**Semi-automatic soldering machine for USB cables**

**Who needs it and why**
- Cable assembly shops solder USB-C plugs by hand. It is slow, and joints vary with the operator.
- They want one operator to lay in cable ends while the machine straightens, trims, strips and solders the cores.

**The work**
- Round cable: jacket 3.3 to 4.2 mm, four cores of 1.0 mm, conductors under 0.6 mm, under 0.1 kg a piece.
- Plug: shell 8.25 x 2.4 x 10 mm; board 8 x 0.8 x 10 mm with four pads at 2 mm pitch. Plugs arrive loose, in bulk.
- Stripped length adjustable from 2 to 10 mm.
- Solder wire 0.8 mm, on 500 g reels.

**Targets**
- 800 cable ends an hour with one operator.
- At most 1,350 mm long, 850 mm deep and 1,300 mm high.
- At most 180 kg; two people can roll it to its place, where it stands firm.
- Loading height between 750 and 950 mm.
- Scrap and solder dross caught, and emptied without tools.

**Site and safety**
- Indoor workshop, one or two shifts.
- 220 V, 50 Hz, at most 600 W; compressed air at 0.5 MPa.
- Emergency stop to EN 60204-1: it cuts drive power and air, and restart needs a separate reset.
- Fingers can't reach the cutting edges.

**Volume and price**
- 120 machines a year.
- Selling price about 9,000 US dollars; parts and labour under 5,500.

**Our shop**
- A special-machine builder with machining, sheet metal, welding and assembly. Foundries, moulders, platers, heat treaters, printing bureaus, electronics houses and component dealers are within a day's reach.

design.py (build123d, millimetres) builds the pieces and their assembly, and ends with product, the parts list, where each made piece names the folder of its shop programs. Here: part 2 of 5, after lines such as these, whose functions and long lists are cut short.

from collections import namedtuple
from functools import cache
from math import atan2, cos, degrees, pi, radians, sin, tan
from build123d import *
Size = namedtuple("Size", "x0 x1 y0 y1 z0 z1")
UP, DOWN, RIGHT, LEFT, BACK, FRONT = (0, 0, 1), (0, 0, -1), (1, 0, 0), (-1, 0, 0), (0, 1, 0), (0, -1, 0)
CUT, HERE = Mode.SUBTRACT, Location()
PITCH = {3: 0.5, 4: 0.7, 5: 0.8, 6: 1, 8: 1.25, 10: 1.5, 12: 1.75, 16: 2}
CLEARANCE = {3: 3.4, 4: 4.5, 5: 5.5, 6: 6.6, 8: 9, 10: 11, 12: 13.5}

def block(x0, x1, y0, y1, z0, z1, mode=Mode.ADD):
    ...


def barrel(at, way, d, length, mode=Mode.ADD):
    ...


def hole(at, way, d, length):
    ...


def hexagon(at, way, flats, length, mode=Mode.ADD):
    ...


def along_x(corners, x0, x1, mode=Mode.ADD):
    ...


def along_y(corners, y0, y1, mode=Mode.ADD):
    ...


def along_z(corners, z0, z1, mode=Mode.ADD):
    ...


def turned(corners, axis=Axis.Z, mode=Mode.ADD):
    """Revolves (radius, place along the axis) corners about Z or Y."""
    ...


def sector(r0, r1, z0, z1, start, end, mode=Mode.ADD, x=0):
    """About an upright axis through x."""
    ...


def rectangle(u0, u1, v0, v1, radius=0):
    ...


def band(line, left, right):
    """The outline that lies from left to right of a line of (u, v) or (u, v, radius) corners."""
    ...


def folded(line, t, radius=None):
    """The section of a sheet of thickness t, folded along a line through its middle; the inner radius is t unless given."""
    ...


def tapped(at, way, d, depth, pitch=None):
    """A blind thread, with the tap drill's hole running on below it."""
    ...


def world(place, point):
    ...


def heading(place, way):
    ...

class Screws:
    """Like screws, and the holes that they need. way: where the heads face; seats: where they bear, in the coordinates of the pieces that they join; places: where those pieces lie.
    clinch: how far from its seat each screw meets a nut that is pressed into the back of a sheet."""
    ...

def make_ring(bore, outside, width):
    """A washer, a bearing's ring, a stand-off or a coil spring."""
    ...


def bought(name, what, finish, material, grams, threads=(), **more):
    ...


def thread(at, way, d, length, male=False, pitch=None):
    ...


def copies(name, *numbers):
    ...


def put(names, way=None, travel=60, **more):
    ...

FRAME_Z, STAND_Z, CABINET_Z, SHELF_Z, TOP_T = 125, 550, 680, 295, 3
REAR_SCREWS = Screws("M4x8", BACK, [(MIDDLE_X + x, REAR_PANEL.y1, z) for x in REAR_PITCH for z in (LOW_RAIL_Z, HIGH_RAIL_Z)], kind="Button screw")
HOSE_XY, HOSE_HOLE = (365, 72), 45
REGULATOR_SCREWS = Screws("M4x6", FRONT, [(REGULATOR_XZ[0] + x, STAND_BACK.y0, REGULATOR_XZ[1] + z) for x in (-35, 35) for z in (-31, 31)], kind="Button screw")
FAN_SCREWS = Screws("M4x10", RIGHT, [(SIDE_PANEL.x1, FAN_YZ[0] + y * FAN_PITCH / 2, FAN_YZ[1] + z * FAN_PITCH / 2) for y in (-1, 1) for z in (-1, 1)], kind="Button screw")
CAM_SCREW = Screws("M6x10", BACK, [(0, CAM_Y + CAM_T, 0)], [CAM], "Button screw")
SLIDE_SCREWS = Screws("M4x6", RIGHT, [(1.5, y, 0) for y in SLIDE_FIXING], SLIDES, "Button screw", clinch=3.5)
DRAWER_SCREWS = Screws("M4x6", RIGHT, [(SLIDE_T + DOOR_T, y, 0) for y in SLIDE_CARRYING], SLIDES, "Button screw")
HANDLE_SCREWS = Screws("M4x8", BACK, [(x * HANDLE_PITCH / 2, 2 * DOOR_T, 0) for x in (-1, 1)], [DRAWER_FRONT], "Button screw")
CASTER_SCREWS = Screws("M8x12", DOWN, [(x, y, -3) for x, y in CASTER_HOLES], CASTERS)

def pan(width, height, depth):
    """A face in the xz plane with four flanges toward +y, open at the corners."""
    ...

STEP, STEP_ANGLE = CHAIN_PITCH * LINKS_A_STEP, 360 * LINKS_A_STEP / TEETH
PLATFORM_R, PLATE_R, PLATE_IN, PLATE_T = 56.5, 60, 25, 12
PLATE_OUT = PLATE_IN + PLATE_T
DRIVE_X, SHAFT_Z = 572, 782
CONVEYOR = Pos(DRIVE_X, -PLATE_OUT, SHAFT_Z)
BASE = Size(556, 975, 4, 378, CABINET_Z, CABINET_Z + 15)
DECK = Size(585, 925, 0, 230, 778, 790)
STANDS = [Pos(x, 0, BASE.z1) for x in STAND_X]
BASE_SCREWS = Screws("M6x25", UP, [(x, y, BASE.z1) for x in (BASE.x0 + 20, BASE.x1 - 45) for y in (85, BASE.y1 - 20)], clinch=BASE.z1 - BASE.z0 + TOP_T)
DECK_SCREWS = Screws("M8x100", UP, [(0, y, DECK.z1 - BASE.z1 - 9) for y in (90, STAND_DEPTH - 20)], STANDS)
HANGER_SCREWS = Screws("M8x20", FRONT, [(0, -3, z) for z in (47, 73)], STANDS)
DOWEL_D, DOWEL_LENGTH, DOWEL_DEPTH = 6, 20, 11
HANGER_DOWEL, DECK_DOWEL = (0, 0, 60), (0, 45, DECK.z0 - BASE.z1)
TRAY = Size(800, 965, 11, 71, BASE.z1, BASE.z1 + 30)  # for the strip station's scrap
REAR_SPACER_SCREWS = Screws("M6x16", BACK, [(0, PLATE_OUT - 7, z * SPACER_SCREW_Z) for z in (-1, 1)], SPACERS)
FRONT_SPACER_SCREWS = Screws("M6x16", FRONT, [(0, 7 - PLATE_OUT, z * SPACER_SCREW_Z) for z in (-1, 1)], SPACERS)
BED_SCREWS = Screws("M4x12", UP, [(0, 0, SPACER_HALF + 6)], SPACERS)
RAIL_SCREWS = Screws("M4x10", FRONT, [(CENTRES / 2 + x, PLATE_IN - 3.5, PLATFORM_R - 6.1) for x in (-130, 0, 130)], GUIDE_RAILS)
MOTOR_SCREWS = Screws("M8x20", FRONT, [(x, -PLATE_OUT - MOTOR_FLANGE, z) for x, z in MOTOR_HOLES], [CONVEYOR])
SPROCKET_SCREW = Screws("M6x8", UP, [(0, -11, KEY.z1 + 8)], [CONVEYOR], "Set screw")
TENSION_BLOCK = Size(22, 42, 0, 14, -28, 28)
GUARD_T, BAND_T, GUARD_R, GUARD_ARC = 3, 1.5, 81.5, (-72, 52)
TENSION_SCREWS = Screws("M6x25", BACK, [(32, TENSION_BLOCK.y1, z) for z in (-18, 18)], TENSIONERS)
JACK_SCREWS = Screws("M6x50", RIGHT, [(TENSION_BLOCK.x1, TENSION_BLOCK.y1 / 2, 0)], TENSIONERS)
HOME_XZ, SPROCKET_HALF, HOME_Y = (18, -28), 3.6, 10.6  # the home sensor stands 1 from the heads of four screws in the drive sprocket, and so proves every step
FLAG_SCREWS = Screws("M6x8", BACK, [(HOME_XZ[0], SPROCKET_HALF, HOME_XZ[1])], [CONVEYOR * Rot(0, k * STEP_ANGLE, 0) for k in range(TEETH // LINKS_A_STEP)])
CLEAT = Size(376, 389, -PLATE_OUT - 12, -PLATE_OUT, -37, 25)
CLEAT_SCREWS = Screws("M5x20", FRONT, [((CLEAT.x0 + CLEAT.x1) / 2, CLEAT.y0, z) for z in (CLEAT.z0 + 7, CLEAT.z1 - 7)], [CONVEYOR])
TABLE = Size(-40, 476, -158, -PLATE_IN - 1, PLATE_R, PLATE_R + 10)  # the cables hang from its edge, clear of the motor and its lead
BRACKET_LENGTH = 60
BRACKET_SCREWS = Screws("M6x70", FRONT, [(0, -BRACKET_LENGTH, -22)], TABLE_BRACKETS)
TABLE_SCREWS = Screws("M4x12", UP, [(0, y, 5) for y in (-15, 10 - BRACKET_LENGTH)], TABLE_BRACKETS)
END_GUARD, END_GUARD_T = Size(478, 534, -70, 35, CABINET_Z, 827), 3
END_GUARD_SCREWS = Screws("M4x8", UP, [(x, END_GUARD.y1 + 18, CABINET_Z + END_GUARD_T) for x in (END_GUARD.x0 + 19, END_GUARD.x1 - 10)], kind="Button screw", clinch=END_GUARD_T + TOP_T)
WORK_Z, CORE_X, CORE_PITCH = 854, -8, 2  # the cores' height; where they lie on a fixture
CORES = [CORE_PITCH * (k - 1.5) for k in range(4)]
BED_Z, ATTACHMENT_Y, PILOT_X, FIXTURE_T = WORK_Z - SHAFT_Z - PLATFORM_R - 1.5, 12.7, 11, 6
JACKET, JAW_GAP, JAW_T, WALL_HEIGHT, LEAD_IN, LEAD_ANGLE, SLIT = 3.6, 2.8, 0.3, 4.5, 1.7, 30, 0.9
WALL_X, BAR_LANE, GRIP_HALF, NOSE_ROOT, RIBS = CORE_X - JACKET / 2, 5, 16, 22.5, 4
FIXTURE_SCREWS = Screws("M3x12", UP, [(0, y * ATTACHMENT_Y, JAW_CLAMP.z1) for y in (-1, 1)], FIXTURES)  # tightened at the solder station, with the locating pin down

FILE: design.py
def make_wheel_cheek():
    """Under the front tension block; it carries the band that guards the idler."""
    with BuildPart() as cheek:
        barrel((0, -GUARD_T, 0), BACK, 2 * GUARD_R, GUARD_T)
        block(-GUARD_R, TENSION_BLOCK.x0, -GUARD_T, 0, -GUARD_R, GUARD_R, CUT)
        for z in (-GUARD_R, 68):
            block(0, GUARD_R, -GUARD_T, 0, z, z + GUARD_R - 68, CUT)
        TENSION_SCREWS.clear()
    return cheek.part


def make_wheel_band():
    with BuildPart() as guard:
        sector(GUARD_R, GUARD_R + BAND_T, -PLATE_OUT, PLATE_OUT + GUARD_T, *GUARD_ARC)
    return guard.part


def make_cleat():
    """Keeps the hanging cables off the tensioner."""
    with BuildPart() as cleat:
        along_y(rectangle(*CLEAT[:2], *CLEAT[4:], 2), *CLEAT[2:4])
        CLEAT_SCREWS.clear()
    return cleat.part


def make_table():
    with BuildPart() as table:
        along_z([(TABLE.x0, TABLE.y0, 25), (TABLE.x1, TABLE.y0, 5), (TABLE.x1, TABLE.y1), (TABLE.x0, TABLE.y1)], *TABLE[4:])
        TABLE_SCREWS.clear(sunk=6, frame=CONVEYOR)
    return table.part


@cache
def make_table_bracket():
    with BuildPart() as bracket:
        block(-7, 7, -BRACKET_LENGTH, 0, -30, 0)
        BRACKET_SCREWS.clear()
        TABLE_SCREWS.tap()
    return bracket.part


def make_end_guard():
    """Shields the drive sprocket; the ejected cable slides off over its top."""
    x0, x1, y0, y1, z0, z1 = END_GUARD
    t, relief = END_GUARD_T / 2, 3 * END_GUARD_T
    with BuildPart() as guard:
        along_z(folded([(x0 + t, y0), (x0 + t, y1 - t), (x1, y1 - t)], END_GUARD_T), z0 + relief, z1)
        along_x(folded([(y1 - t, z1), (y1 - t, z0 + t), (y1 + 28, z0 + t)], END_GUARD_T), x0 + relief, x1)
        END_GUARD_SCREWS.clear()
    return guard.part


def make_home_sensor():
    with BuildPart() as sensor:
        barrel((0, 0, 0), BACK, 8, 40)
        hexagon((0, PLATE_OUT - HOME_Y, 0), BACK, 13, 4)
    return sensor.part


# ---------------------------------------------------------------- Stations. Their pieces are built about the work point: the cores' line, on the conveyor's rear face.

EJECT, SOLDER, FLUX, STRIP, COMB = (Pos(DRIVE_X + CORE_X + k * STEP, 0, WORK_Z) for k in range(5))
DECK_Z, DECK_UNDER = DECK.z1 - WORK_Z, DECK.z0 - WORK_Z
BAR = 0.5  # N/mm2 of air
RAIL_LENGTH, RAIL_HOLES, GUIDE_HEIGHT, CARRIAGE_PITCH, CARRIAGE_THREAD = 95, (10, 35, 60, 85), 13, 20, 3.5  # MGN12H
FREE_MOUNT = {10: (24, 15, 36, 6, 17, 3), 16: (32, 20, 30, 6, 22, 4), 20: (40, 26, 36, 8, 28, 5), 25: (50, 32, 55, 10, 22, 5)}  # bore: wide, thick, dead length, rod, hole pitch, screw
ROUND_BODY = {16: (20, 77, 6, (16, 1.5), (6, 1)), 32: (36, 70, 12, (24, 2), (10, 1.25))}  # bore: across, dead length, rod, and the threads of nose and rod
ROD_THREAD, STICK_OUT, END_PLATE, THROTTLE_OUT = {6: 5, 8: 6, 10: 8}, 6, 6, (15, 0, 10)
PORTS = {"Throttle": (5, 0.8, 3.5, 9), "Large throttle": (9.73, 0.907, 5.5, 13)}  # M5 and G1/8: thread, pitch, its length, and the body's diameter


class Guide:
    """A ball guide: the rail runs along its own x from the origin; the carriage stands at travel, and carries a slide that is so thick under its screws."""
    every = []

    def __init__(self, station, start, along, up, travel, thick):
        own = Location(Plane(start, x_dir=along, z_dir=up))
        Guide.every.append(self)
        self.rail, self.carriage = f"Ball rail-{len(Guide.every)}", f"Ball carriage-{len(Guide.every)}"
        self.place, self.travel, self.up, self.thick = station * own, travel, up, thick
        self.rail_screws = Screws("M3x10", up, [world(own, (x, 0, 3.5)) for x in RAIL_HOLES], [station])
        self.screws = Screws(f"M3x{thick + 3}", up, [world(own, (travel + x * CARRIAGE_PITCH / 2, y * CARRIAGE_PITCH / 2, GUIDE_HEIGHT + thick)) for x in (-1, 1) for y in (-1, 1)], [station])

    def steps(self, end=1):
        return [put(self.rail, self.up, 20), *self.rail_screws.steps(), put(self.carriage, heading(self.place, (end, 0, 0)), 25 + (RAIL_LENGTH - self.travel if end > 0 else self.travel))]


class AirCylinder:
    """The origin is the middle of its front face, the rod points along its own z, and it is bolted down through its own y. out: how far the rod stands out as drawn.
    plate: a rod that can't turn, with an end plate; stop_nut: (across, long, gap to the rod's tail) on a through rod; ports: their side and the way of their elbows.
    spring: (wire, free length, N/mm, grams) of a spring round the rod's tail, which draws the rod in when the air is off."""
    every = []

    def __init__(self, name, bore, stroke, station, at, way, free_face, out=0, plate=False, stop_nut=None, screw=0, ports=(BACK, (0.6, 0, -0.8)), rear_holes=False, stick=STICK_OUT, spring=0):
        self.name, self.bore, self.stroke, self.out, self.plate, self.stop_nut, self.way = name, bore, stroke, out, plate, stop_nut, way
        own = Location(Plane(at, x_dir=Vector(free_face).cross(Vector(way)), z_dir=way))
        self.place, self.round, self.stick = station * own, not screw, 1 + END_PLATE if plate else stick
        if self.round:
            self.wide, dead, self.rod_d, (self.nose, self.nose_pitch), (self.rod_thread, self.rod_pitch) = ROUND_BODY[bore]
            self.thick = self.wide
        else:
            self.wide, self.thick, dead, self.rod_d, self.pitch, self.screw_d = FREE_MOUNT[bore]
            self.rod_thread = ROD_THREAD[self.rod_d]
            self.rod_pitch = PITCH[self.rod_thread]
        self.length, pulls = dead + stroke, bool(out or stop_nut)  # the rod takes its share of the piston
        self.newtons = round(BAR * pi * (bore ** 2 - pulls * self.rod_d ** 2) / 4)
        self.sunk = 6 if stop_nut and screw else 0
        self.holes = [] if self.round else [(x * self.pitch / 2, self.thick / 2 - self.sunk, 7 - self.length if rear_holes else -10) for x in (-1, 1)]
        self.screws = screw and Screws(f"M{self.screw_d}x{screw}", free_face, [world(own, h) for h in self.holes], [station])
        self.rod_place = self.place * Pos(0, 0, self.stick + out)
        self.end = world(own, (0, 0, self.stick + out))
        self.end_holes = [world(own, (x * self.pitch / 2, 0, self.stick + out)) for x in (-1, 1)] if plate else []
        side, elbow = ports
        self.ports = [Location(Plane((side[0] * self.wide / 2, side[1] * self.thick / 2, z), x_dir=elbow, z_dir=side)) for z in (-20 if screw and side[0] else -7, 7 - self.length)]
        self.body, self.rod = f"{name} cylinder-1", f"{name} rod-1"
        self.throttle = "Large throttle" if bore > 25 else "Throttle"
        before = 2 * sum(c.throttle == self.throttle for c in AirCylinder.every)
        self.throttles = copies(self.throttle, before + 1, before + 2)
        self.spring, self.springs = spring, ([f"{name} spring-1"] if spring else [])
        self.spring_length = stroke + stop_nut[1] - 10 if spring else 0
        self.fixed = [self.body, *self.throttles, *self.springs, *(self.screws.names if screw else [])]
        AirCylinder.every.append(self)

    def tap(self):
        """The thread for the rod's end, in the piece that it moves; it is set with locking compound."""
        tapped(self.end, self.way, self.rod_thread, 10 + 2 * self.rod_pitch, self.rod_pitch)

    def steps(self, way=None, travel=40):
        fitted = put([self.body, self.rod, *self.springs], way or -Vector(self.way), travel)
        return [fitted, *(self.screws.steps(extra=10) if self.screws else []), put(self.throttles, heading(self.place * self.ports[0], UP), 8)]

    def pieces(self):
        kind = "non-rotating " if self.plate else "adjustable stroke " if self.stop_nut else ""
        what = f"{kind}air cylinder {self.bore} bore x {self.stroke}, double acting, with a reed switch at each end"        + (" and a return spring, wire {}, free length {}, {} N/mm, under a shoulder on its stop nut".format(*self.spring[:3]) if self.spring else "")
        d, pitch, long, _ = PORTS[self.throttle]
        ports = [thread(p.position, heading(p, DOWN), d, long + 0.5, pitch=pitch) for p in self.ports] + ([thread((0, 0, 0), UP, self.nose, 10, True, self.nose_pitch)] if self.round else [])
        ends = [thread((x * self.pitch / 2, 0, 0), DOWN, 3, END_PLATE) for x in (-1, 1)] if self.plate else [thread((0, 0, 0), UP, self.rod_thread, 10, True, self.rod_pitch)]
        return {**bought(f"{self.name} cylinder", what, "#e8e8e6 paint" if self.stop_nut else "aluminium", "aluminium", round(0.0021 * self.wide * self.thick * self.length), ports),
                **bought(f"{self.name} rod", what, "stainless steel", "steel", round(0.006 * self.rod_d ** 2 * self.length * (3 if self.stop_nut else 1)), ends),
                **(bought(f"{self.name} spring", what, "steel", "steel", self.spring[3]) if self.spring else {})}

    def joint(self, name, on, moves):
        return {"name": name, "type": "slide", "on": on, "moves": moves, "at": world(self.place, (0, 0, 0)), "axis": list(Vector(self.way) * (-1 if self.out else 1)), "range": [0, self.stroke]}

    def drive(self, name, speed):
        return {"joint": name, "by": [self.body, self.rod], "rated": self.newtons, "peak": round(1.6 * self.newtons), "speed": speed}


@cache
def make_ball_rail():
    with BuildPart() as rail:
        side = [(6, 0), (6, 4.5), (5, 5), (5, 6), (6, 6.5), (6, 8)]
        along_x(side + [(-y, z) for y, z in side[::-1]], 0, RAIL_LENGTH)
        for x in RAIL_HOLES:
            hole((x, 0, 0), UP, 3.5, 8)
            hole((x, 0, 3.5), UP, 6, 5)
    return rail.part


@cache
def make_ball_carriage():
    with BuildPart() as carriage:
        side = [(0, GUIDE_HEIGHT), (13.5, GUIDE_HEIGHT), (13.5, 3), (6.05, 3), (6.05, 4.55), (5.05, 5.05), (5.05, 5.95), (6.05, 6.45), (6.05, 8.05), (0, 8.05)]
        along_x(side[1:-1] + [(-y, z) for y, z in side[-2:0:-1]], -22.7, 22.7)
        with Locations((0, 0, GUIDE_HEIGHT)), GridLocations(CARRIAGE_PITCH, CARRIAGE_PITCH, 2, 2):
            Hole(1.5, CARRIAGE_THREAD)
    return carriage.part


def make_cylinder(c):
    d, _, long, across = PORTS[c.throttle]
    with BuildPart() as body:
        if c.round:
            r = c.wide / 2
            turned([(0, 10), (c.nose / 2, 10), (c.nose / 2, 0), (r, 0), (r, -14), (r - 1.3, -14), (r - 1.3, 14 - c.length), (r, 14 - c.length), (r, -c.length, 2), (0, -c.length)])
        else:
            along_z(rectangle(-c.wide / 2, c.wide / 2, -c.thick / 2, c.thick / 2, 1.5), -c.length, 0)
            for x in (-c.pitch / 2, c.pitch / 2):
                block(x - 1.5, x + 1.5, c.thick / 2 - 1.5, c.thick / 2, 16 - c.length, -20, CUT)  # reed switch grooves
        if c.plate:
            hexagon((0, 0, 0), DOWN, c.rod_d + 0.1, c.stroke + 10, CUT)
        else:
            hole((0, 0, 10), DOWN, c.rod_d + 0.1, 10 + (c.length if c.stop_nut else c.stroke + 10))
        for at in c.holes:
            hole(at, FRONT, CLEARANCE[c.screw_d], c.thick)
            if c.sunk:
                hole(at, BACK, 9.5, c.sunk)
        for port in c.ports:
            hole(port.position, heading(port, DOWN), d, long + 0.5)
            hole(port.position, heading(port, UP), across + 1, 3)
    return body.part


def make_rod(c):
    """The origin is the face that bears on what it moves."""
    tail = c.stick + c.length + c.stroke
    with BuildPart() as rod:
        if c.plate:
            hexagon((0, 0, 0), DOWN, c.rod_d, c.stick + c.stroke + 9)
            block(-c.wide / 2, c.wide / 2, 2.5 - c.thick / 2, c.thick / 2 - 2.5, -END_PLATE, 0)
            for x in (-c.pitch / 2, c.pitch / 2):
                hole((x, 0, 0), DOWN, 3, END_PLATE)
        else:
            barrel((0, 0, 0), DOWN, c.rod_d, tail + sum(c.stop_nut[1:]) if c.stop_nut else c.stick + c.stroke + 9)
            barrel((0, 0, 0), UP, c.rod_thread, 10)
            hexagon((0, 0, 0), DOWN, c.rod_d + 2, 4)
        if c.stop_nut:
            across, long, _ = c.stop_nut
            turned([(0, -tail), (across / 2, -tail, 1), (across / 2, 6 - tail - long, 2), (0, 6 - tail - long)])
            hexagon((0, 0, 6 - tail - long), DOWN, c.rod_d + 3, 6)
            if c.spring:
                barrel((0, 0, 10 - tail - long), DOWN, across + 6, 4)
    return rod.part


def make_return_spring(c):
    """Round the rod's tail, from the cylinder to the stop nut's shoulder."""
    bore = c.stop_nut[0] + 1
    return make_ring(bore, bore + 2 * c.spring[0], c.spring_length)


def throttle(name, what, kind, grams):
    d, pitch, long, _ = PORTS[kind]
    return bought(name, f"{what} for 4 mm tube", "black plastic", "PBT", grams, [thread((0, 0, 0), DOWN, d, long, True, pitch)])


@cache
def make_throttle(kind):
    d, _, long, across = PORTS[kind]
    with BuildPart() as elbow:
        turned([(0, -long), (d / 2, -long), (d / 2, 0), (across / 2, 0), (across / 2, 16), (2, 16), (2, 19), (3.5, 19), (3.5, 23), (0, 23)])
        barrel((0, 0, THROTTLE_OUT[2]), RIGHT, 8, THROTTLE_OUT[0])
        hole(THROTTLE_OUT, LEFT, 4.2, 8)
    return elbow.part


RAIL_START, PUSHER_Y, SLIDE_UNDER, SLIDE_HALF, FILLET = (0, 8, DECK_Z), 106, DECK_Z + GUIDE_HEIGHT, 15, 5.5
PAD_T = {16: 8, 20: 6}
PAD_Y = PUSHER_Y + 10

# Comb: with its rest it closes to a window of 1.2 x 1.1 round each 1.0 core, and wipes them straight without gripping
PULL_GUIDE = Guide(COMB, RAIL_START, BACK, UP, 34, 11)
PULL = AirCylinder("Pull", 16, 20, COMB, (0, PUSHER_Y, DECK_Z + PAD_T[16] + 10), FRONT, UP, out=20, screw=35)
ANVIL = Size(-SLIDE_HALF, SLIDE_HALF, 10, 22, SLIDE_UNDER, -4)
CLAMP = AirCylinder("Clamp", 16, 10, COMB, (0, ANVIL.y1 + 10, 5), UP, BACK, out=10, plate=True, screw=30, ports=(BACK, RIGHT), rear_holes=True)
COMB_ARM_SCREWS = Screws("M3x12", UP, [(x, y, z + 6) for x, y, z in CLAMP.end_holes], [COMB])
REST_T, REST_Z = 1.5, -0.8
COMB_Y = ANVIL.y0 - REST_T - 0.5
REST_SCREWS = Screws("M3x8", FRONT, [(x, ANVIL.y0 - REST_T, -9) for x in (-8, 8)], [COMB])
COMB_SCREWS = Screws("M3x6", FRONT, [(x, COMB_Y - 1, 20) for x in (-8, 8)], [COMB])

# Trim and strip. The stop nut sets how far the blades close, and the shims the gap between them; they are screwed tight while closed on four 0.6 gauge wires in a fixture.
STRIP_GUIDE = Guide(STRIP, RAIL_START, BACK, UP, 34, 13)
STRIPPER = AirCylinder("Strip", 20, 10, STRIP, (0, PUSHER_Y, DECK_Z + PAD_T[20] + 13), FRONT, UP, out=10, screw=40, ports=(BACK, (-0.6, 0, -0.8)))
STRIP_COLUMN = Size(-SLIDE_HALF, SLIDE_HALF, 61, 77, SLIDE_UNDER, 91)
BLADE_GUIDE = Guide(STRIP, (0, STRIP_COLUMN.y0, STRIP_COLUMN.z1 - RAIL_LENGTH - 0.5), UP, FRONT, 62, 9)
BLADE_T, BLADE_HALF, BLADE_HEIGHT, BLADE_HOLES, STRIP_LENGTH, TRIM_Y, SHEAR_GAP = 1.5, 12, 20, [(-7, 14), (7, 14)], 4.5, 14, 0.05
LOWER_EDGE, UPPER_EDGE, BEVEL, BLADE_SHIM = -0.8, 18.4, 30, 0.2
RAM = Size(-SLIDE_HALF, SLIDE_HALF, TRIM_Y + SHEAR_GAP + BLADE_T + BLADE_SHIM, STRIP_COLUMN.y0 - GUIDE_HEIGHT, 23, 76)
BLADES = AirCylinder("Blade", 32, 20, STRIP, (0, 30, STRIP_COLUMN.z1 + 10), DOWN, FRONT, stop_nut=(25, 46, 4), spring=(2, 106, 0.9, 22), ports=(RIGHT, BACK), stick=STRIP_COLUMN.z1 + 10 - RAM.z1)
HEAD_SCREWS = Screws("M5x20", UP, [(x, 69, STRIP_COLUMN.z1 + 10) for x in (-9, 9)], [STRIP])
LOWER_BLADE_SCREWS = Screws("M3x12", FRONT, [(x, TRIM_Y - STRIP_LENGTH - BLADE_T, LOWER_EDGE - z) for x, z in BLADE_HOLES], [STRIP], "Button screw")
UPPER_BLADE_SCREWS = Screws("M3x12", FRONT, [(x, TRIM_Y + SHEAR_GAP - STRIP_LENGTH, UPPER_EDGE + z) for x, z in BLADE_HOLES], [STRIP])
BLADE_SEATS = [STRIP * Location(Plane((0, TRIM_Y, LOWER_EDGE), x_dir=LEFT, z_dir=FRONT)), STRIP * Location(Plane((0, TRIM_Y + SHEAR_GAP, UPPER_EDGE), x_dir=LEFT, z_dir=BACK))]
STACKS = (1, -1)  # the way along a seat's z in which the strip blade lies from the trim blade
HEAD_HALF, SHIELD_T, SHIELD_FRONT = 18, 1.5, -1
SHIELD_SIDES = [Screws("M3x8", (side, 0, 0), [(side * (HEAD_HALF + SHIELD_T), y, STRIP_COLUMN.z1 + 5) for y in (16, 52)], [STRIP], "Button screw") for side in (-1, 1)]
# A jet blows the slugs out from between the lower blades; they and the offcuts slide down two gutters and a spout into the tray
SPOUT, SCRAP_WALL, GUTTER_SLOPE, POST_T = Size(SLIDE_HALF + 0.2, 35, 3.6, 38, -105, -4), 1.6, 35, 8
SCRAP_JET, INSERT_LENGTH = Location(Plane((-27, TRIM_Y - 3, -9), x_dir=DOWN, z_dir=LEFT)), 6
SCRAP_SCREWS = Screws("M3x10", FRONT, [(x, TRIM_Y - 2.5, -45) for x in (-8, 5)], [STRIP])

# Flux
FLUX_Y, WICK_D, FLUX_TOP, WICK_DEPTH = 14, 12, -3, 20
FLUX_SCREWS = Screws("M4x20", DOWN, [(x, FLUX_Y, DECK_UNDER) for x in (-5, 5)], [FLUX])
CABLE_SENSOR = STRIP * Pos(50, 12, DECK_Z)  # looks up at the passing cores, so that an empty fixture gets no plug

# Plug escapement and nest; the plug is a Type-C shell of 8.25 x 2.4 x 10 with a board of 8 x 0.8 x 10 in front, whose pads pass 2 under the cores
# The queue pushes its first plug level into the covered nest. The gate rises behind that plug, and the nest pushes it under the cores.
# Nothing clamps it: the nest draws off the soldered plug, and the gate sinks, before the chain moves.
TRACK_Y, TRACK_HALF, TRACK_Z, PLUG_HALF, CHEEK_T = 49, 10.2, -4.1, 4.2, 2
NEST_GUIDE = Guide(SOLDER, RAIL_START, BACK, UP, 60, 11)
INSERT = AirCylinder("Insertion", 16, 30, SOLDER, (0, PUSHER_Y, DECK_Z + PAD_T[16] + 10), FRONT, UP, screw=35)
NEST, NEST_COVER_T, BOARD_SEAT = Size(-4, 13.5, TRACK_Y + 0.7, 75, -12, TRACK_Z + 2.7), 1.5, TRACK_Z + 0.55
NEST_SCREWS = Screws("M3x20", UP, [(x, 68, NEST.z1 + NEST_COVER_T) for x in (2.5, 9.5)], [SOLDER])
PLUG_SENSOR, PLUG_SENSOR_LENGTH = (1.8, TRACK_Y + 5.5, TRACK_Z - 0.2), 22  # sees the shell, so that no solder is fed without a plug
BOARD_REST_SCREWS = Screws("M4x16", BACK, [(x, 8, -24) for x in (-5, 5)], [SOLDER])
ESCAPE = AirCylinder("Escapement", 10, 10, SOLDER, (-30, 7.5, -38), UP, BACK, plate=True, screw=22, ports=(BACK, (-0.6, 0, -0.8)))
GATE_X, GATE_T, GATE_EDGE, GATE_ARM_T = -PLUG_HALF, 1.5, -8.5, 8
GATE = Location(Plane((GATE_X, 0, GATE_EDGE), x_dir=BACK, z_dir=LEFT))
GATE_ARM_SCREWS = Screws("M3x14", UP, [(x, y, z + GATE_ARM_T) for x, y, z in ESCAPE.end_holes], [SOLDER])
GATE_SCREWS = Screws("M3x8", RIGHT, [(GATE_X, y, ESCAPE.end[2] + GATE_ARM_T / 2) for y in (23.5, 32.5)], [SOLDER], "Button screw")
TRACK_X, TRACK_END, TRACK_TOP, GATE_SLIT = -52, -17, NEST.z0 - 0.5, Size(GATE_X - GATE_T - 0.05, GATE_X + 0.05, TRACK_Y - TRACK_HALF, TRACK_Y + TRACK_HALF, ESCAPE.end[2] - 1, 0)
TRACK_SCREWS = Screws("M5x20", DOWN, [(x, TRACK_Y, DECK_UNDER) for x in (TRACK_X + 7, TRACK_END - 7)], [SOLDER])
FRONT_CHEEK_SCREWS, REAR_CHEEK_SCREWS = (Screws("M4x8", (0, side, 0), [(x, TRACK_Y + side * (TRACK_HALF + CHEEK_T), z) for x, z in ((-46, -14), (-26, -34))], [SOLDER]) for side in (-1, 1))

# Chute. Polished, it lets a plug slide from 17 degrees; only the last two lie level, and the queue pushes them.
CHUTE_SLOPES, CHUTE_LEGS, CHUTE_RADII, CHUTE_GAP, CHEEK_DEPTH, FLARE = (0, 20, 35, 5), (14, 166, 169, 19), (60, 150, 40), 2.9, 7, 2
CHUTE = [(GATE_X - GATE_T - 0.2, TRACK_Z + 0.1)]
for slope, leg in zip(CHUTE_SLOPES, CHUTE_LEGS):
    CHUTE.append((CHUTE[-1][0] - leg * cos(radians(slope)), CHUTE[-1][1] + leg * sin(radians(slope))))
CHUTE_LINE = [CHUTE[0], *[(*corner, radius) for corner, radius in zip(CHUTE[1:], CHUTE_RADII)], CHUTE[-1]][::-1]


def on_chute(corner, run):
    """On the chute's floor, so far down from one of its corners."""
    return Pos(CHUTE[corner][0], TRACK_Y, CHUTE[corner][1]) * Rot(0, CHUTE_SLOPES[corner - 1], 0) * Pos(run, 0, 0)


EYE, EYE_REACH = on_chute(3, 44), 30  # where the light beam crosses
CLIPS, CLIP_T, COVER_Y = [SOLDER * on_chute(*place) for place in ((3, 17), (3, 142), (2, 138))], 1, (2.5, 9.7)
CLIP_SCREWS = Screws("M3x5", FRONT, [(0, -TRACK_HALF - CHEEK_T - CLIP_T, -4)], CLIPS)

# Iron. Its stroke ends 0.15 short of the empty board rest; on a plug the holder floats up 1, and the tip presses with 13 to 17 N.
IRON_X, IRON_Y, IRON_STROKE, TIP_HEIGHT, HANDLE_D, HANDLE_TOP = 36, 12, 40, 18, 16, 209
TIP_Z = BOARD_SEAT + 0.15 + IRON_STROKE
IRON_COLUMN = Size(IRON_X - 20, IRON_X + 20, 66, 82, DECK_Z, 152)
COLUMN_SCREWS = Screws("M6x25", DOWN, [(IRON_X + x, 74, DECK_UNDER) for x in (-11, 11)], [SOLDER])
IRON_GUIDE = Guide(SOLDER, (IRON_X, IRON_COLUMN.y0, 28), UP, FRONT, 68, 13)
IRON_SLIDE = Size(13, 66, 36, IRON_COLUMN.y0 - GUIDE_HEIGHT, 72, 125)
COLUMN_PAD = 59
IRON = AirCylinder("Iron", 25, IRON_STROKE, SOLDER, (IRON_X, COLUMN_PAD - 16, IRON_SLIDE.z1 + STICK_OUT), DOWN, FRONT, stop_nut=(16, 42, 1), spring=(1.6, 120, 0.73, 15), screw=35, ports=(LEFT, FRONT))
HOLDER = Size(-17, 61, 21, IRON_SLIDE.y0 - 0.2, 99, 115)
FLOAT, FLOAT_PINS, FLOAT_Y, SPRING_X, SPRING_DEPTH, FLOAT_SEAT = 4, (32, 55), 28, 19, 11, IRON_SLIDE.z0 + 9
CAP_SCREWS = Screws("M4x20", FRONT, [(x, IRON_Y - 13, (HOLDER.z0 + HOLDER.z1) / 2) for x in (-12.5, 12.5)], [SOLDER])

# Bridge over the fixtures, with the solder nozzle
ARM_X, ARM_T, ARM_Z = (80, 124), 15, (42, 60)
ARMS = [SOLDER * Pos(x, 0, 0) for x in ARM_X]
BRIDGE = Size(-32, 210, -56, -36, ARM_Z[1], ARM_Z[1] + 10)
PRESS_BAR = Size(40, 305, -PLATE_OUT - 4, -PLATE_OUT + 4, BED_Z + PLATFORM_R + SHAFT_Z - WORK_Z + JACKET + 0.1, 30)
ARM_SCREWS = Screws("M5x20", UP, [(0, y, DECK_Z + 12) for y in (66, 78)], ARMS)
BRIDGE_SCREWS = Screws("M5x20", UP, [(0, (BRIDGE.y0 + BRIDGE.y1) / 2, BRIDGE.z1)], ARMS)
PRESS_BAR_SCREWS = Screws("M5x16", FRONT, [(0, PRESS_BAR.y0, 14)], ARMS)
FINGER_GUARD = Size(146, 205, BRIDGE.y0, BRIDGE.y0 + 8, 29, BRIDGE.z0)
FINGER_SCREWS = Screws("M4x20", UP, [(x, (FINGER_GUARD.y0 + FINGER_GUARD.y1) / 2, BRIDGE.z1) for x in (FINGER_GUARD.x0 + 10, FINGER_GUARD.x1 - 10)], [SOLDER])
NOZZLE_BLOCK = Size(-28, 36, -44, 6, 35, 51)
LIFT = AirCylinder("Nozzle", 16, 15, SOLDER, (-18, -22, BRIDGE.z1), DOWN, FRONT, stop_nut=(14, 29, 34), ports=(LEFT, BACK), stick=BRIDGE.z1 - NOZZLE_BLOCK.z1)
PILOT_XY, GUIDE_XY, NOZZLE_Y, BLOW_X, BLOW_Z = (PILOT_X - CORE_X, -PLATE_OUT), (17, -22), -14, 28, 46
NOZZLE_LINE = [(0, NOZZLE_Y, 61), (0, NOZZLE_Y, 30), (0, 8.5, 16.6)]
BLOW_LINE = [(BLOW_X, NOZZLE_BLOCK.y0 - 15, BLOW_Z), (BLOW_X, IRON_Y, BLOW_Z), (10, IRON_Y, 41)]  # aims past the raised tip into the dross tube
UNION_LENGTH, UNION_DEPTH, REDUCER_DEPTH, WIRE_TUBE = 30, 13, 9, 3
NOZZLE_BEND, NOZZLE_TUBE, BLOW_TUBE = 8, (2, 1.2), (4, 2.4)  # outside, bore
NOZZLE_SCREW = Screws("M3x12", BACK, [(0, NOZZLE_Y + NOZZLE_TUBE[0] / 2 + 12, 39)], [SOLDER], "Set screw")

BLOW_SCREW = Screws("M3x6", RIGHT, [(NOZZLE_BLOCK.x1, -30, BLOW_Z)], [SOLDER], "Set screw")
FORMER_T = 1.5
FORMER_SCREWS = Screws("M3x6", BACK, [(x, NOZZLE_BLOCK.y1 + FORMER_T, 45) for x in (-8.5, 8.5)], [SOLDER], "Button screw")

# Dross is blown off the raised tip, through a tube and the hose into the drawer
DROSS_X, DROSS_Z, DROSS_D, DROSS_WALL, DROSS_LENGTH, HOSE_LAP = (-37, -29), 25, 32, 1.5, 86, 18
DROSS_SCREWS = Screws("M4x20", UP, [(sum(DROSS_X) / 2, y, DECK_Z + 12) for y in (92, 102)], [SOLDER])
DROSS_SET_SCREW = Screws("M4x6", UP, [(sum(DROSS_X) / 2, IRON_Y, DROSS_Z + DROSS_D / 2 + 6)], [SOLDER], "Set screw")
HOSE_START = world(SOLDER, (DROSS_X[1] - DROSS_LENGTH + HOSE_LAP, IRON_Y, DROSS_Z))
HOSE_D, HOSE_RIB = 38, 7
HOSE_LINE = [(463, 12, 872), (380, 14, 846), (325, 18, 799), (301, 23, 728), (310, 33, 655), (341, 55, 594), (*HOSE_XY, 535), (HOSE_XY[0] + 3, HOSE_XY[1], 440), (*HOSE_XY, SHELF_Z - 12)]

# Ejector. Its fingers reach into the fixture's lanes and under the cores, and lift jacket and plug together, 5 clear of the jaw.
# They stay up while the fixture dips round the sprocket, and the cable slides down their backs
SPROCKET_X, SPROCKET_Z, FINGER_R, FINGER_T = -CORE_X, SHAFT_Z - WORK_Z, 66, 4
EJECTOR_GUIDE = Guide(EJECT, (-23, 0, SPROCKET_Z - RAIL_LENGTH / 2), UP, BACK, 60, 9)
EJECTOR = AirCylinder("Ejector", 16, 10, EJECT, (SPROCKET_X, 10, -50), UP, BACK, screw=30, ports=(BACK, (-0.6, 0, -0.8)))
EJECTOR_BAR = Size(-80, -68, -61, GUIDE_HEIGHT + 2, -49, -24)
FINGER_Y, FINGER_FOOT = (*[side * (GRIP_HALF + NOSE_ROOT) / 2 - PLATE_OUT for side in (-1, 1)], 5), EJECTOR_BAR.z1 - 2
EJECTOR_SCREWS = Screws("M5x20", BACK, [((EJECTOR_BAR.x0 + EJECTOR_BAR.x1) / 2, GUIDE_HEIGHT + EJECTOR_GUIDE.thick, z) for z in (-43, -31)], [EJECT])

# Solder feeder, built about its motor's shaft
FEEDER = Pos(732, 110, 900)
FEED_D, WIRE_D, WIRE_Y, FEEDER_T, NEMA17_PITCH, LEVER_T = 9.5, 0.8, -8, 8, 31, 5.5
WIRE_Z, PINCH_Z, FEEDER_FOOT, FEEDER_HALF, LUG_T, FITTING_LENGTH = FEED_D / 2 + 0.3, FEED_D / 2 + 0.6 + 5, DECK.z1 - FEEDER.position.Z, 38, 8, 13
FEEDER_SCREWS = Screws("M4x20", DOWN, [(x, FEEDER_T / 2, DECK.z0 - FEEDER.position.Z) for x in (-14, 14)], [FEEDER])
FEED_MOTOR_SCREWS = Screws("M3x8", FRONT, [(x * NEMA17_PITCH / 2, 4, z * NEMA17_PITCH / 2) for x in (-1, 1) for z in (-1, 1)], [FEEDER])
ROLLER_SCREW = Screws("M3x4", UP, [(0, -16, 6)], [FEEDER], "Set screw")
LEVER_SCREW = Screws("M4x12", FRONT, [(-23, -LEVER_T, 12.5)], [FEEDER])
PINCH_AXLE = Screws("M3x8", FRONT, [(0, WIRE_Y - 2, PINCH_Z)], [FEEDER])
PINCH_SCREW = Screws("M4x20", UP, [(24, -3, 38.5)], [FEEDER])
SPOOL, SPOOL_THREAD = Pos(830, 195, DECK.z1), 21
LAMP_XY = (852, 258)
LAMP_LINE = [(0, 0, 30), (0, -8, 165), (-4, -76, 265), (-33, -130, 379), (-77, -175, 445), (-104, -198, 465), (-118, -220, 450)]

# Valve island
VALVES, VALVE_PITCH, SORT_VALVE, BLOW_VALVE, SCRAP_VALVE = 12, 19, 0, 6, 7
ISLAND, ISLAND_HALF = Pos(720, 300, BASE.z1), VALVES * VALVE_PITCH / 2 + 15
MANIFOLD_SCREWS = Screws("M4x30", UP, [(x * (ISLAND_HALF - 7), y, 22) for x in (-1, 1) for y in (-20, 20)], [ISLAND])
VALVE_PORTS = [[((k - (VALVES - 1) / 2) * VALVE_PITCH, y, 64) for y in (-12, 8)[:1 if k in (SORT_VALVE, BLOW_VALVE, SCRAP_VALVE) else 2]] for k in range(VALVES)]


def make_deck():
    with BuildPart() as deck:
        along_z(rectangle(*DECK[:4], 3), *DECK[4:])
        along_z(rectangle(DECK.x0 - 10, SOLDER.position.X - 15, -10, TRACK_Y - TRACK_HALF, 4), *DECK[4:], CUT)  # for the ejector's and the gate's cylinder
        along_z(rectangle(STRIP.position.X + SPOUT.x0 - 1.5, STRIP.position.X + SPOUT.x1 + 1.5, -10, SPOUT.y1 + STRIPPER.stroke + 2, 2), *DECK[4:], CUT)
        for stand in STANDS:
            hole(world(stand, DECK_DOWEL), UP, DOWEL_D + 0.02, 12)
        DECK_SCREWS.clear(sunk=9, frame=HERE)
        for screws in (FLUX_SCREWS, TRACK_SCREWS, COLUMN_SCREWS, FEEDER_SCREWS):
            screws.clear(frame=HERE)
        for screws in (PULL_GUIDE.rail_screws, STRIP_GUIDE.rail_screws, NEST_GUIDE.rail_screws, PULL.screws, STRIPPER.screws, INSERT.screws, ARM_SCREWS, DROSS_SCREWS):
            screws.tap(50, frame=HERE)
        hole(SPOOL.position, DOWN, 8, 12)
        hole(CABLE_SENSOR.position, DOWN, 12, 12)  # M12 x 1
    return deck.part


def cylinder_pad(bore):
    wide, _, _, _, pitch, screw = FREE_MOUNT[bore]
    along_z(rectangle(-wide / 2, wide / 2, -10, 30, 2), 0, PAD_T[bore])
    for x in (-pitch / 2, pitch / 2):
        hole((x, 0, 0), UP, CLEARANCE[screw], PAD_T[bore])


@cache
def make_cylinder_pad():
    with BuildPart() as pad:
        cylinder_pad(16)
    return pad.part


def make_strip_pad():
    with BuildPart() as pad:
        cylinder_pad(20)
    return pad.part


def make_pull_slide():
    top = SLIDE_UNDER + PULL_GUIDE.thick
    with BuildPart() as slide:
        along_x([(ANVIL.y0, SLIDE_UNDER), (PULL.end[1], SLIDE_UNDER), (PULL.end[1], top), (ANVIL.y1, top, FILLET), (ANVIL.y1, ANVIL.z1), (ANVIL.y0, ANVIL.z1)], *ANVIL[:2])
        PULL_GUIDE.screws.clear()
        CLAMP.screws.tap(40)
        REST_SCREWS.tap(15)
        PULL.tap()
    return slide.part


def make_comb_arm():
    z = CLAMP.end[2]
    with BuildPart() as arm:
        along_x([(COMB_Y, 14), (17, 14), (17, z, 3.5), (40, z), (40, z + 6), (COMB_Y, z + 6)], -SLIDE_HALF, SLIDE_HALF)
        COMB_ARM_SCREWS.clear()
        COMB_SCREWS.tap(11)
    return arm.part


def make_comb():
    root = REST_Z + 1.1 + CLAMP.stroke
    with BuildPart() as comb:
        along_y([(-13, 26, 1), (-13, 14), (-6, 6), (6, 6), (13, 14), (13, 26, 1)], COMB_Y - 1, COMB_Y)
        for x in CORES:
            along_y([(x - 0.85, 6), (x + 0.85, 6), (x + 0.6, 7.5), (x + 0.6, root), (x - 0.6, root), (x - 0.6, 7.5)], COMB_Y - 1, COMB_Y, CUT)
        COMB_SCREWS.clear()
    return comb.part


def make_comb_rest():
    """The cores ride up its shoulder as they arrive."""
    with BuildPart() as rest:
        along_y([(-SLIDE_HALF, -14, 1), (SLIDE_HALF, -14, 1), (SLIDE_HALF, -5), (5, REST_Z), (-5, REST_Z), (-SLIDE_HALF, -5)], ANVIL.y0 - REST_T, ANVIL.y0)
        REST_SCREWS.clear()
    return rest.part


def make_strip_slide():
    top, (x0, x1, y0, y1, z0, z1) = SLIDE_UNDER + STRIP_GUIDE.thick, STRIP_COLUMN
    with BuildPart() as slide:
        along_x([(TRIM_Y, z0), (STRIPPER.end[1], z0), (STRIPPER.end[1], top), (y1, top, FILLET), (y1, z1), (y0, z1), (y0, top, FILLET), (TRIM_Y + POST_T, top, FILLET), (TRIM_Y + POST_T, -11), (TRIM_Y + 1, -5), (TRIM_Y, -5)], x0, x1)
        STRIP_GUIDE.screws.clear()
        BLADE_GUIDE.rail_screws.tap()
        LOWER_BLADE_SCREWS.tap(15)
        HEAD_SCREWS.tap()
        SCRAP_SCREWS.tap()
        STRIPPER.tap()
    return slide.part


def make_strip_head():
    with BuildPart() as head:
        along_z(rectangle(-HEAD_HALF, HEAD_HALF, 11, STRIP_COLUMN.y1, 3), STRIP_COLUMN.z1, STRIP_COLUMN.z1 + 10)
        hole((*BLADES.end[:2], STRIP_COLUMN.z1), UP, BLADES.nose, 10)
        HEAD_SCREWS.clear()
        for screws in SHIELD_SIDES:
            screws.tap()
    return head.part


def make_blade_shield():
    """Clear; it shuts the blades in but for a slot of 6, through which the cores pass. Its front stands over the fixtures' noses, clear of the longest blade stack"""
    x, front, rear, under = HEAD_HALF + SHIELD_T / 2, SHIELD_FRONT + SHIELD_T / 2, STRIP_COLUMN.y0 - 1, SPOUT.z1 + 6
    with BuildPart() as shield:
        along_z(folded([(-x, rear), (-x, front), (x, front), (x, rear)], SHIELD_T, 3), under, STRIP_COLUMN.z1 + 10)
        block(-HEAD_HALF - SHIELD_T, HEAD_HALF + SHIELD_T, SHIELD_FRONT, SHIELD_FRONT + 5, under, under + 1, CUT)
        for side in (-HEAD_HALF - SHIELD_T, HEAD_HALF):
            block(side, side + SHIELD_T, SPOUT.y1 + 1, rear, SLIDE_UNDER + STRIP_GUIDE.thick, under)
        for screws in SHIELD_SIDES:
            screws.clear()
    return shield.part


def make_scrap_chute():
    """One gutter runs under the lower blades, and one behind their post."""
    x0, x1, y0, y1, z0, z1 = SPOUT
    wall, left, (jet_x, jet_y, jet_z) = SCRAP_WALL, -HEAD_HALF, SCRAP_JET.position
    behind, lip = TRIM_Y + POST_T + 0.2, LOWER_EDGE - BLADE_HEIGHT - 0.7

    def floor(x, start):
        return (x, start - (x + SLIDE_HALF) * tan(radians(GUTTER_SLOPE)))
    with BuildPart() as chute:
        along_x([(y0, z1), (y0, DECK_Z), (TRIM_Y, z0), (y1, z0), (y1, z1)], x0, x1)
        along_y([(left, lip), (x0, lip), floor(x0, lip - 2), (left, lip - 2)], y0, TRIM_Y)
        block(left, x0, SCRAP_SCREWS.seats[0][1], TRIM_Y, SLIDE_UNDER + 1, lip)
        along_y([(left, z1), (x0, z1), floor(x0, -11), (left, -11)], behind, y1)
        block(left, -SLIDE_HALF - 0.2, y0, y1, lip - 2, z1)
        block(jet_x, left, jet_y - 5.5, jet_y + 5.5, jet_z - 5, z1)
        along_x([(y0 + wall, z1), (y0 + wall, DECK_Z), (TRIM_Y + wall, z0), (y1 - wall, z0), (y1 - wall, z1)], x0 + wall, x1 - wall, CUT)
        for start, front, rear in ((lip, y0 + wall, TRIM_Y), (-9, behind, y1 - wall)):
            along_y([(-SLIDE_HALF, z1), floor(-SLIDE_HALF, start), floor(x0 + wall, start), (x0 + wall, z1)], front, rear, CUT)
        hole(SCRAP_JET.position, RIGHT, 6, INSERT_LENGTH + 1)
        hole(SCRAP_JET.position, RIGHT, 1.5, -jet_x - SLIDE_HALF)
        SCRAP_SCREWS.clear()
    return chute.part


def make_scrap_insert():
    with BuildPart() as insert:
        turned(rectangle(2.5, 3, -INSERT_LENGTH, 0))
    return insert.part


def make_scrap_tray():
    with BuildPart() as tray:
        pan(TRAY.x1 - TRAY.x0, TRAY.y1 - TRAY.y0, TRAY.z1 - TRAY.z0)
    return tray.part


def make_blade_ram():
    with BuildPart() as ram:
        block(*RAM)
        BLADE_GUIDE.screws.clear(sunk=30)
        UPPER_BLADE_SCREWS.tap()
        BLADES.tap()
    return ram.part


def blade():
    """The edge lies along x; the flat face, on which it shears, is z = 0."""
    along_x([(0, 0), (BLADE_HEIGHT, 0), (BLADE_HEIGHT, BLADE_T), (BLADE_T / tan(radians(BEVEL)), BLADE_T)], -BLADE_HALF, BLADE_HALF)
    for side in (-1, 1):  # shoulders, up which the cores ride
        along_z([(side * 6, 0), (side * BLADE_HALF, 0), (side * BLADE_HALF, 3.5)], 0, BLADE_T, CUT)
    with Locations(*BLADE_HOLES):
        Hole(CLEARANCE[3] / 2)


@cache
def make_trim_blade():
    with BuildPart() as knife:
        blade()
    return knife.part


@cache
def make_strip_blade():
    """A pair closes to four openings of 0.6, which spare the conductors."""
    with BuildPart() as knife:
        blade()
        for x in CORES:
            along_z([(x - 0.7, 0), (x + 0.7, 0), (x + 0.2, 0.7), (x - 0.2, 0.7)], 0, BLADE_T, CUT)
    return knife.part


@cache
def make_blade_spacer():
    """0.5 to 8.5 thick, with screws to suit, for stripped lengths of 2 to 10."""
    return make_ring(CLEARANCE[3], 8, STRIP_LENGTH - BLADE_T)


def make_flux_box():
    with BuildPart() as box:
        block(-10, 10, FLUX_Y - 10, FLUX_Y + 10, DECK_Z, FLUX_TOP)
        hole((0, FLUX_Y, FLUX_TOP), DOWN, WICK_D + 0.5, WICK_DEPTH)
        FLUX_SCREWS.tap()
    return box.part


def make_flux_wick():
    """The bare conductors brush over its crown."""
    with BuildPart() as wick:
        turned([(0, -WICK_DEPTH), (WICK_D / 2 + 0.25, -WICK_DEPTH), (WICK_D / 2 + 0.25, 2.8, 2.5), (0, 2.8)])
    return wick.part


def make_cable_sensor():
    with BuildPart() as sensor:
        barrel((0, 0, 20), DOWN, 12, 45)
        hexagon((0, 0, 0), UP, 17, 4)
    return sensor.part


def make_nest_slide():
    with BuildPart() as slide:
        block(-NEST.x1, NEST.x1, 52, INSERT.end[1], SLIDE_UNDER, SLIDE_UNDER + NEST_GUIDE.thick)
        block(-1.5, NEST.x1, 62, 74, SLIDE_UNDER, NEST.z0)
        NEST_GUIDE.screws.clear()
        NEST_SCREWS.tap()
        INSERT.tap()
    return slide.part


def make_nest():
    """A pocket for the shell, open to the chute at the left and to the front, with a stop at the right."""
    rear = TRACK_Y + TRACK_HALF + 0.2
    with BuildPart() as nest:
        block(*NEST)
        block(NEST.x0, NEST.x1, NEST.y0, rear, TRACK_Z, NEST.z1, CUT)
        block(PLUG_HALF, NEST.x1, NEST.y0, rear - 3.5, TRACK_Z, NEST.z1)
        hole((*PLUG_SENSOR[:2], NEST.z0), UP, 4, TRACK_Z - NEST.z0)  # M4 x 0.5
        NEST_SCREWS.clear()
    return nest.part


def make_nest_cover():
    """Lies 0.3 over the shell."""
    with BuildPart() as cover:
        along_z(rectangle(*NEST[:4], 1), NEST.z1, NEST.z1 + NEST_COVER_T)
        NEST_SCREWS.clear()
    return cover.part


def make_plug_sensor():
    with BuildPart() as sensor:
        barrel((0, 0, 0), DOWN, 4, PLUG_SENSOR_LENGTH)
        hexagon((0, 0, NEST.z0 - PLUG_SENSOR[2]), DOWN, 6, 2)
    return sensor.part


def make_board_rest():
    """Bears the plug's board under the iron, and keeps drips off the nest's guide. The board runs onto it over a ramp."""
    rear, foot = NEST.y0 - INSERT.stroke - 0.6, BOARD_REST_SCREWS.seats[0][1]
    with BuildPart() as rest:
        along_x([(0, -30), (foot, -30), (foot, -10, 3.5), (rear, -10), (rear, BOARD_SEAT - 1), (rear - 3, BOARD_SEAT), (3, BOARD_SEAT), (3, -11, 3.5), (0, -14)], -10, 10)
        BOARD_REST_SCREWS.clear()
    return rest.part


def make_track_block():
    """Carries the chute, and guides the gate in a slit."""
    right, under = GATE_SLIT.x1 + 1.8, GATE_SLIT.z0 - 4
    with BuildPart() as track:
        along_y([(TRACK_X, DECK_Z), (TRACK_END, DECK_Z), (TRACK_END, under, 3.2), (right, under), (right, TRACK_TOP), (-20, TRACK_TOP, FILLET), (-30, -8), (TRACK_X, -8)], *GATE_SLIT[2:4])
        block(*GATE_SLIT, CUT)
        TRACK_SCREWS.tap()
        FRONT_CHEEK_SCREWS.tap(25)
    return track.part


def make_plug_gate():
    """Its edge lies along x, and its flat face is z = 0. The tooth wedges in between the round flanks of the first two shells, and holds the queue back;
    the shoulder keeps the plug in line under the iron."""
    front, rear, height = NEST.y0 - INSERT.stroke, TRACK_Y + 9.5, GATE_EDGE - ESCAPE.end[2]
    with BuildPart() as gate:
        along_z([(rear, 0), (TRACK_Y + 1, 0), (TRACK_Y + 1, 5), (38, 5), (32, 2.8), (front, 2.8), (front, height), (rear, height)], 0, GATE_T)
        along_x([(0, 0), (GATE_T / tan(radians(BEVEL)), GATE_T), (0, GATE_T)], front, rear, CUT)
        GATE_SCREWS.clear(frame=SOLDER * GATE)
    return gate.part


def make_gate_arm():
    (x, _, z), right = ESCAPE.end, GATE_X - GATE_T
    with BuildPart() as arm:
        along_z([(x - 12, 3), (-16, 3), (-16, 20, 3.5), (right, 20), (right, 36), (-16, 36), (x - 12, 13)], z, z + GATE_ARM_T)
        GATE_ARM_SCREWS.clear()
        GATE_SCREWS.tap()
    return arm.part


def make_chute_floor():
    with BuildPart() as floor:
        along_y(band(CHUTE_LINE, 0, -1), TRACK_Y - TRACK_HALF, TRACK_Y + TRACK_HALF)
        hole(world(EYE, (0, 0, -5)), heading(EYE, UP), 4.5, 12)
    return floor.part


def make_chute_cover():
    """Keeps the shells from riding on each other, and leaves the boards in view. Its mouth is flared; it comes off with its clips."""
    x, z = CHUTE_LINE[0]
    with BuildPart() as cover:
        along_y(band([(x, z + FLARE), *CHUTE_LINE[1:]], CHUTE_GAP + 1, CHUTE_GAP), *[TRACK_Y + y for y in COVER_Y])
    return cover.part


@cache
def make_cover_clip():
    """Screwed tight with a 2.9 gauge under the cover."""
    y, z = -TRACK_HALF - CHEEK_T - CLIP_T / 2, CHUTE_GAP + 1 + CLIP_T / 2
    with BuildPart() as clip:
        along_x(folded([(y, -CHEEK_DEPTH), (y, z), (COVER_Y[1], z)], CLIP_T), -6, 6)
        CLIP_SCREWS.clear()
    return clip.part


def chute_cheek(side):
    """A side of the chute, bent outward at the mouth by three times the outlet rail's swing. Its gusset tunes the chute to 80 Hz"""
    y = TRACK_Y + side * (TRACK_HALF + CHEEK_T / 2)
    along_y(band(CHUTE_LINE, CHUTE_GAP, -CHEEK_DEPTH), y - 5, y + 5)
    along_y([(-140, 37), (TRACK_X, -40, 2), (-20, -40, 2), (-20, -6), (TRACK_X, 4)], y - 5, y + 5)
    along_z(folded([(CHUTE[4][0] - 1, y + side * FLARE), (CHUTE[3][0], y), (0, y)], CHEEK_T), DECK_Z, 2 * CHUTE[4][1], Mode.INTERSECT)
    (REAR_CHEEK_SCREWS if side > 0 else FRONT_CHEEK_SCREWS).clear()


def make_chute_cheek():
    with BuildPart() as cheek:
        chute_cheek(-1)
        CLIP_SCREWS.tap(5, frame=SOLDER)
    return cheek.part


def make_rear_cheek():
    with BuildPart() as cheek:
        chute_cheek(1)
    return cheek.part


def make_eye_bracket():
    y = TRACK_HALF + CHEEK_T + 1
    with BuildPart() as bracket:
        along_x(folded([(-7, EYE_REACH), (y, EYE_REACH), (y, -EYE_REACH), (-7, -EYE_REACH)], 2), -6, 6)
        hole((0, 0, -EYE_REACH - 1), UP, 4, 2 * EYE_REACH + 2)
    return bracket.part


@cache
def make_fibre_head():
    with BuildPart() as head:
        barrel((0, 0, -6), UP, 4, 6)
        hexagon((0, 0, 0), UP, 7, 3)
        barrel((0, 0, 3), UP, 6, 8)
    return head.part


def make_iron_column():
    with BuildPart() as column:
        block(*IRON_COLUMN)
        block(*IRON_COLUMN[:2], COLUMN_PAD, IRON_COLUMN.y0, IRON_SLIDE.z1 + 3, IRON_COLUMN.z1)
        IRON_GUIDE.rail_screws.tap()
        IRON.screws.tap()
        COLUMN_SCREWS.tap()
    return column.part


def make_iron_slide():
    """The holder floats between its two lugs."""
    with BuildPart() as slide:
        block(*IRON_SLIDE)
        block(*IRON_SLIDE[:2], HOLDER.y0, IRON_SLIDE.y0, IRON_SLIDE.z0, FLOAT_SEAT)
        block(*IRON_SLIDE[:2], HOLDER.y0, IRON_SLIDE.y0, HOLDER.z1 + FLOAT, IRON_SLIDE.z1)
        IRON_GUIDE.screws.clear(sunk=4)
        IRON.tap()
        for x in FLOAT_PINS:
            hole((x, FLOAT_Y, IRON_SLIDE.z1), DOWN, 5.98, IRON_SLIDE.z1 - IRON_SLIDE.z0)
    return slide.part


def make_iron_holder():
    """Runs 34 on its pins, with the spring 25 from the tip's line, so that it doesn't jam."""
    x0, x1, y0, y1, z0, z1 = HOLDER
    with BuildPart() as holder:
        along_z([(x0, IRON_Y + 0.3), (-x0, IRON_Y + 0.3), (-x0, y0, 3.5), (x1, y0), (x1, y1), (x0, y1, 6)], z0, z1)
        block(IRON_SLIDE.x0, x1, y0, y1, FLOAT_SEAT, z0)
        hole((0, IRON_Y, z0), UP, HANDLE_D, z1 - z0)
        for x in FLOAT_PINS:
            hole((x, FLOAT_Y, FLOAT_SEAT), UP, 6.1, z1 - FLOAT_SEAT)
        hole((SPRING_X, FLOAT_Y, z1), DOWN, 7.5, SPRING_DEPTH)
        CAP_SCREWS.tap()
    return holder.part


def make_iron_cap():
    with BuildPart() as cap:
        block(HOLDER.x0, -HOLDER.x0, CAP_SCREWS.seats[0][1], IRON_Y - 0.3, *HOLDER[4:])
        hole((0, IRON_Y, HOLDER.z0), UP, HANDLE_D, HOLDER.z1 - HOLDER.z0)
        CAP_SCREWS.clear()
    return cap.part


@cache
def make_dowel(d, length):
    with BuildPart() as dowel:
        turned([(0, 0), (d / 2 - 0.5, 0), (d / 2, 0.5), (d / 2, length - 0.5), (d / 2 - 0.5, length), (0, length)])
    return dowel.part


def make_float_spring():
    return make_ring(5.4, 7, SPRING_DEPTH + FLOAT)


def make_iron_handle():
    """Its collar seats on the holder, which gives the tip its height."""
    r, collar = HANDLE_D / 2, HOLDER.z1 - TIP_Z
    with BuildPart() as handle:
        turned([(0, 56), (r, 56), (r, collar), (r + 1.5, collar + 2), (r + 1.5, collar + 8), (r, collar + 12), (r, 174), (r - 2, 189), (4.5, 190), (3.5, HANDLE_TOP), (0, HANDLE_TOP)])
    return handle.part


def make_iron_heater():
    with BuildPart() as heater:
        turned([(0, TIP_HEIGHT - 5), (2, TIP_HEIGHT - 5), (2, TIP_HEIGHT), (4, TIP_HEIGHT), (4, 44), (6, 44), (6, 56), (0, 56)])
    return heater.part


def make_tip():
    """A tooth for each pad. The wire melts in the channel across the front, which shares the solder out to a runnel down each tooth;
    the slots between the teeth are chromed, so that it doesn't wet them and can't bridge"""
    half, channel = CORES[-1] + CORE_PITCH / 4, 2.9
    with BuildPart() as tip:
        block(-half, half, -1.5, 1.5, 0, 8)
        block(-4.6, 4.6, -3, 3, 8, TIP_HEIGHT)
        along_x([(-1.5, channel - 0.7), (-0.8, channel), (-1.5, channel + 0.7)], -half, half, CUT)
        for x in CORES:
            along_z([(x - 0.3, -1.5), (x, -1.2), (x + 0.3, -1.5)], 0, channel, CUT)
        for x in CORES[1:]:
            block(x - 0.75 * CORE_PITCH, x - 0.25 * CORE_PITCH, -1.5, 1.5, 0, 2, CUT)
        tapped((0, 0, TIP_HEIGHT), DOWN, 4, 6.4)
    return tip.part
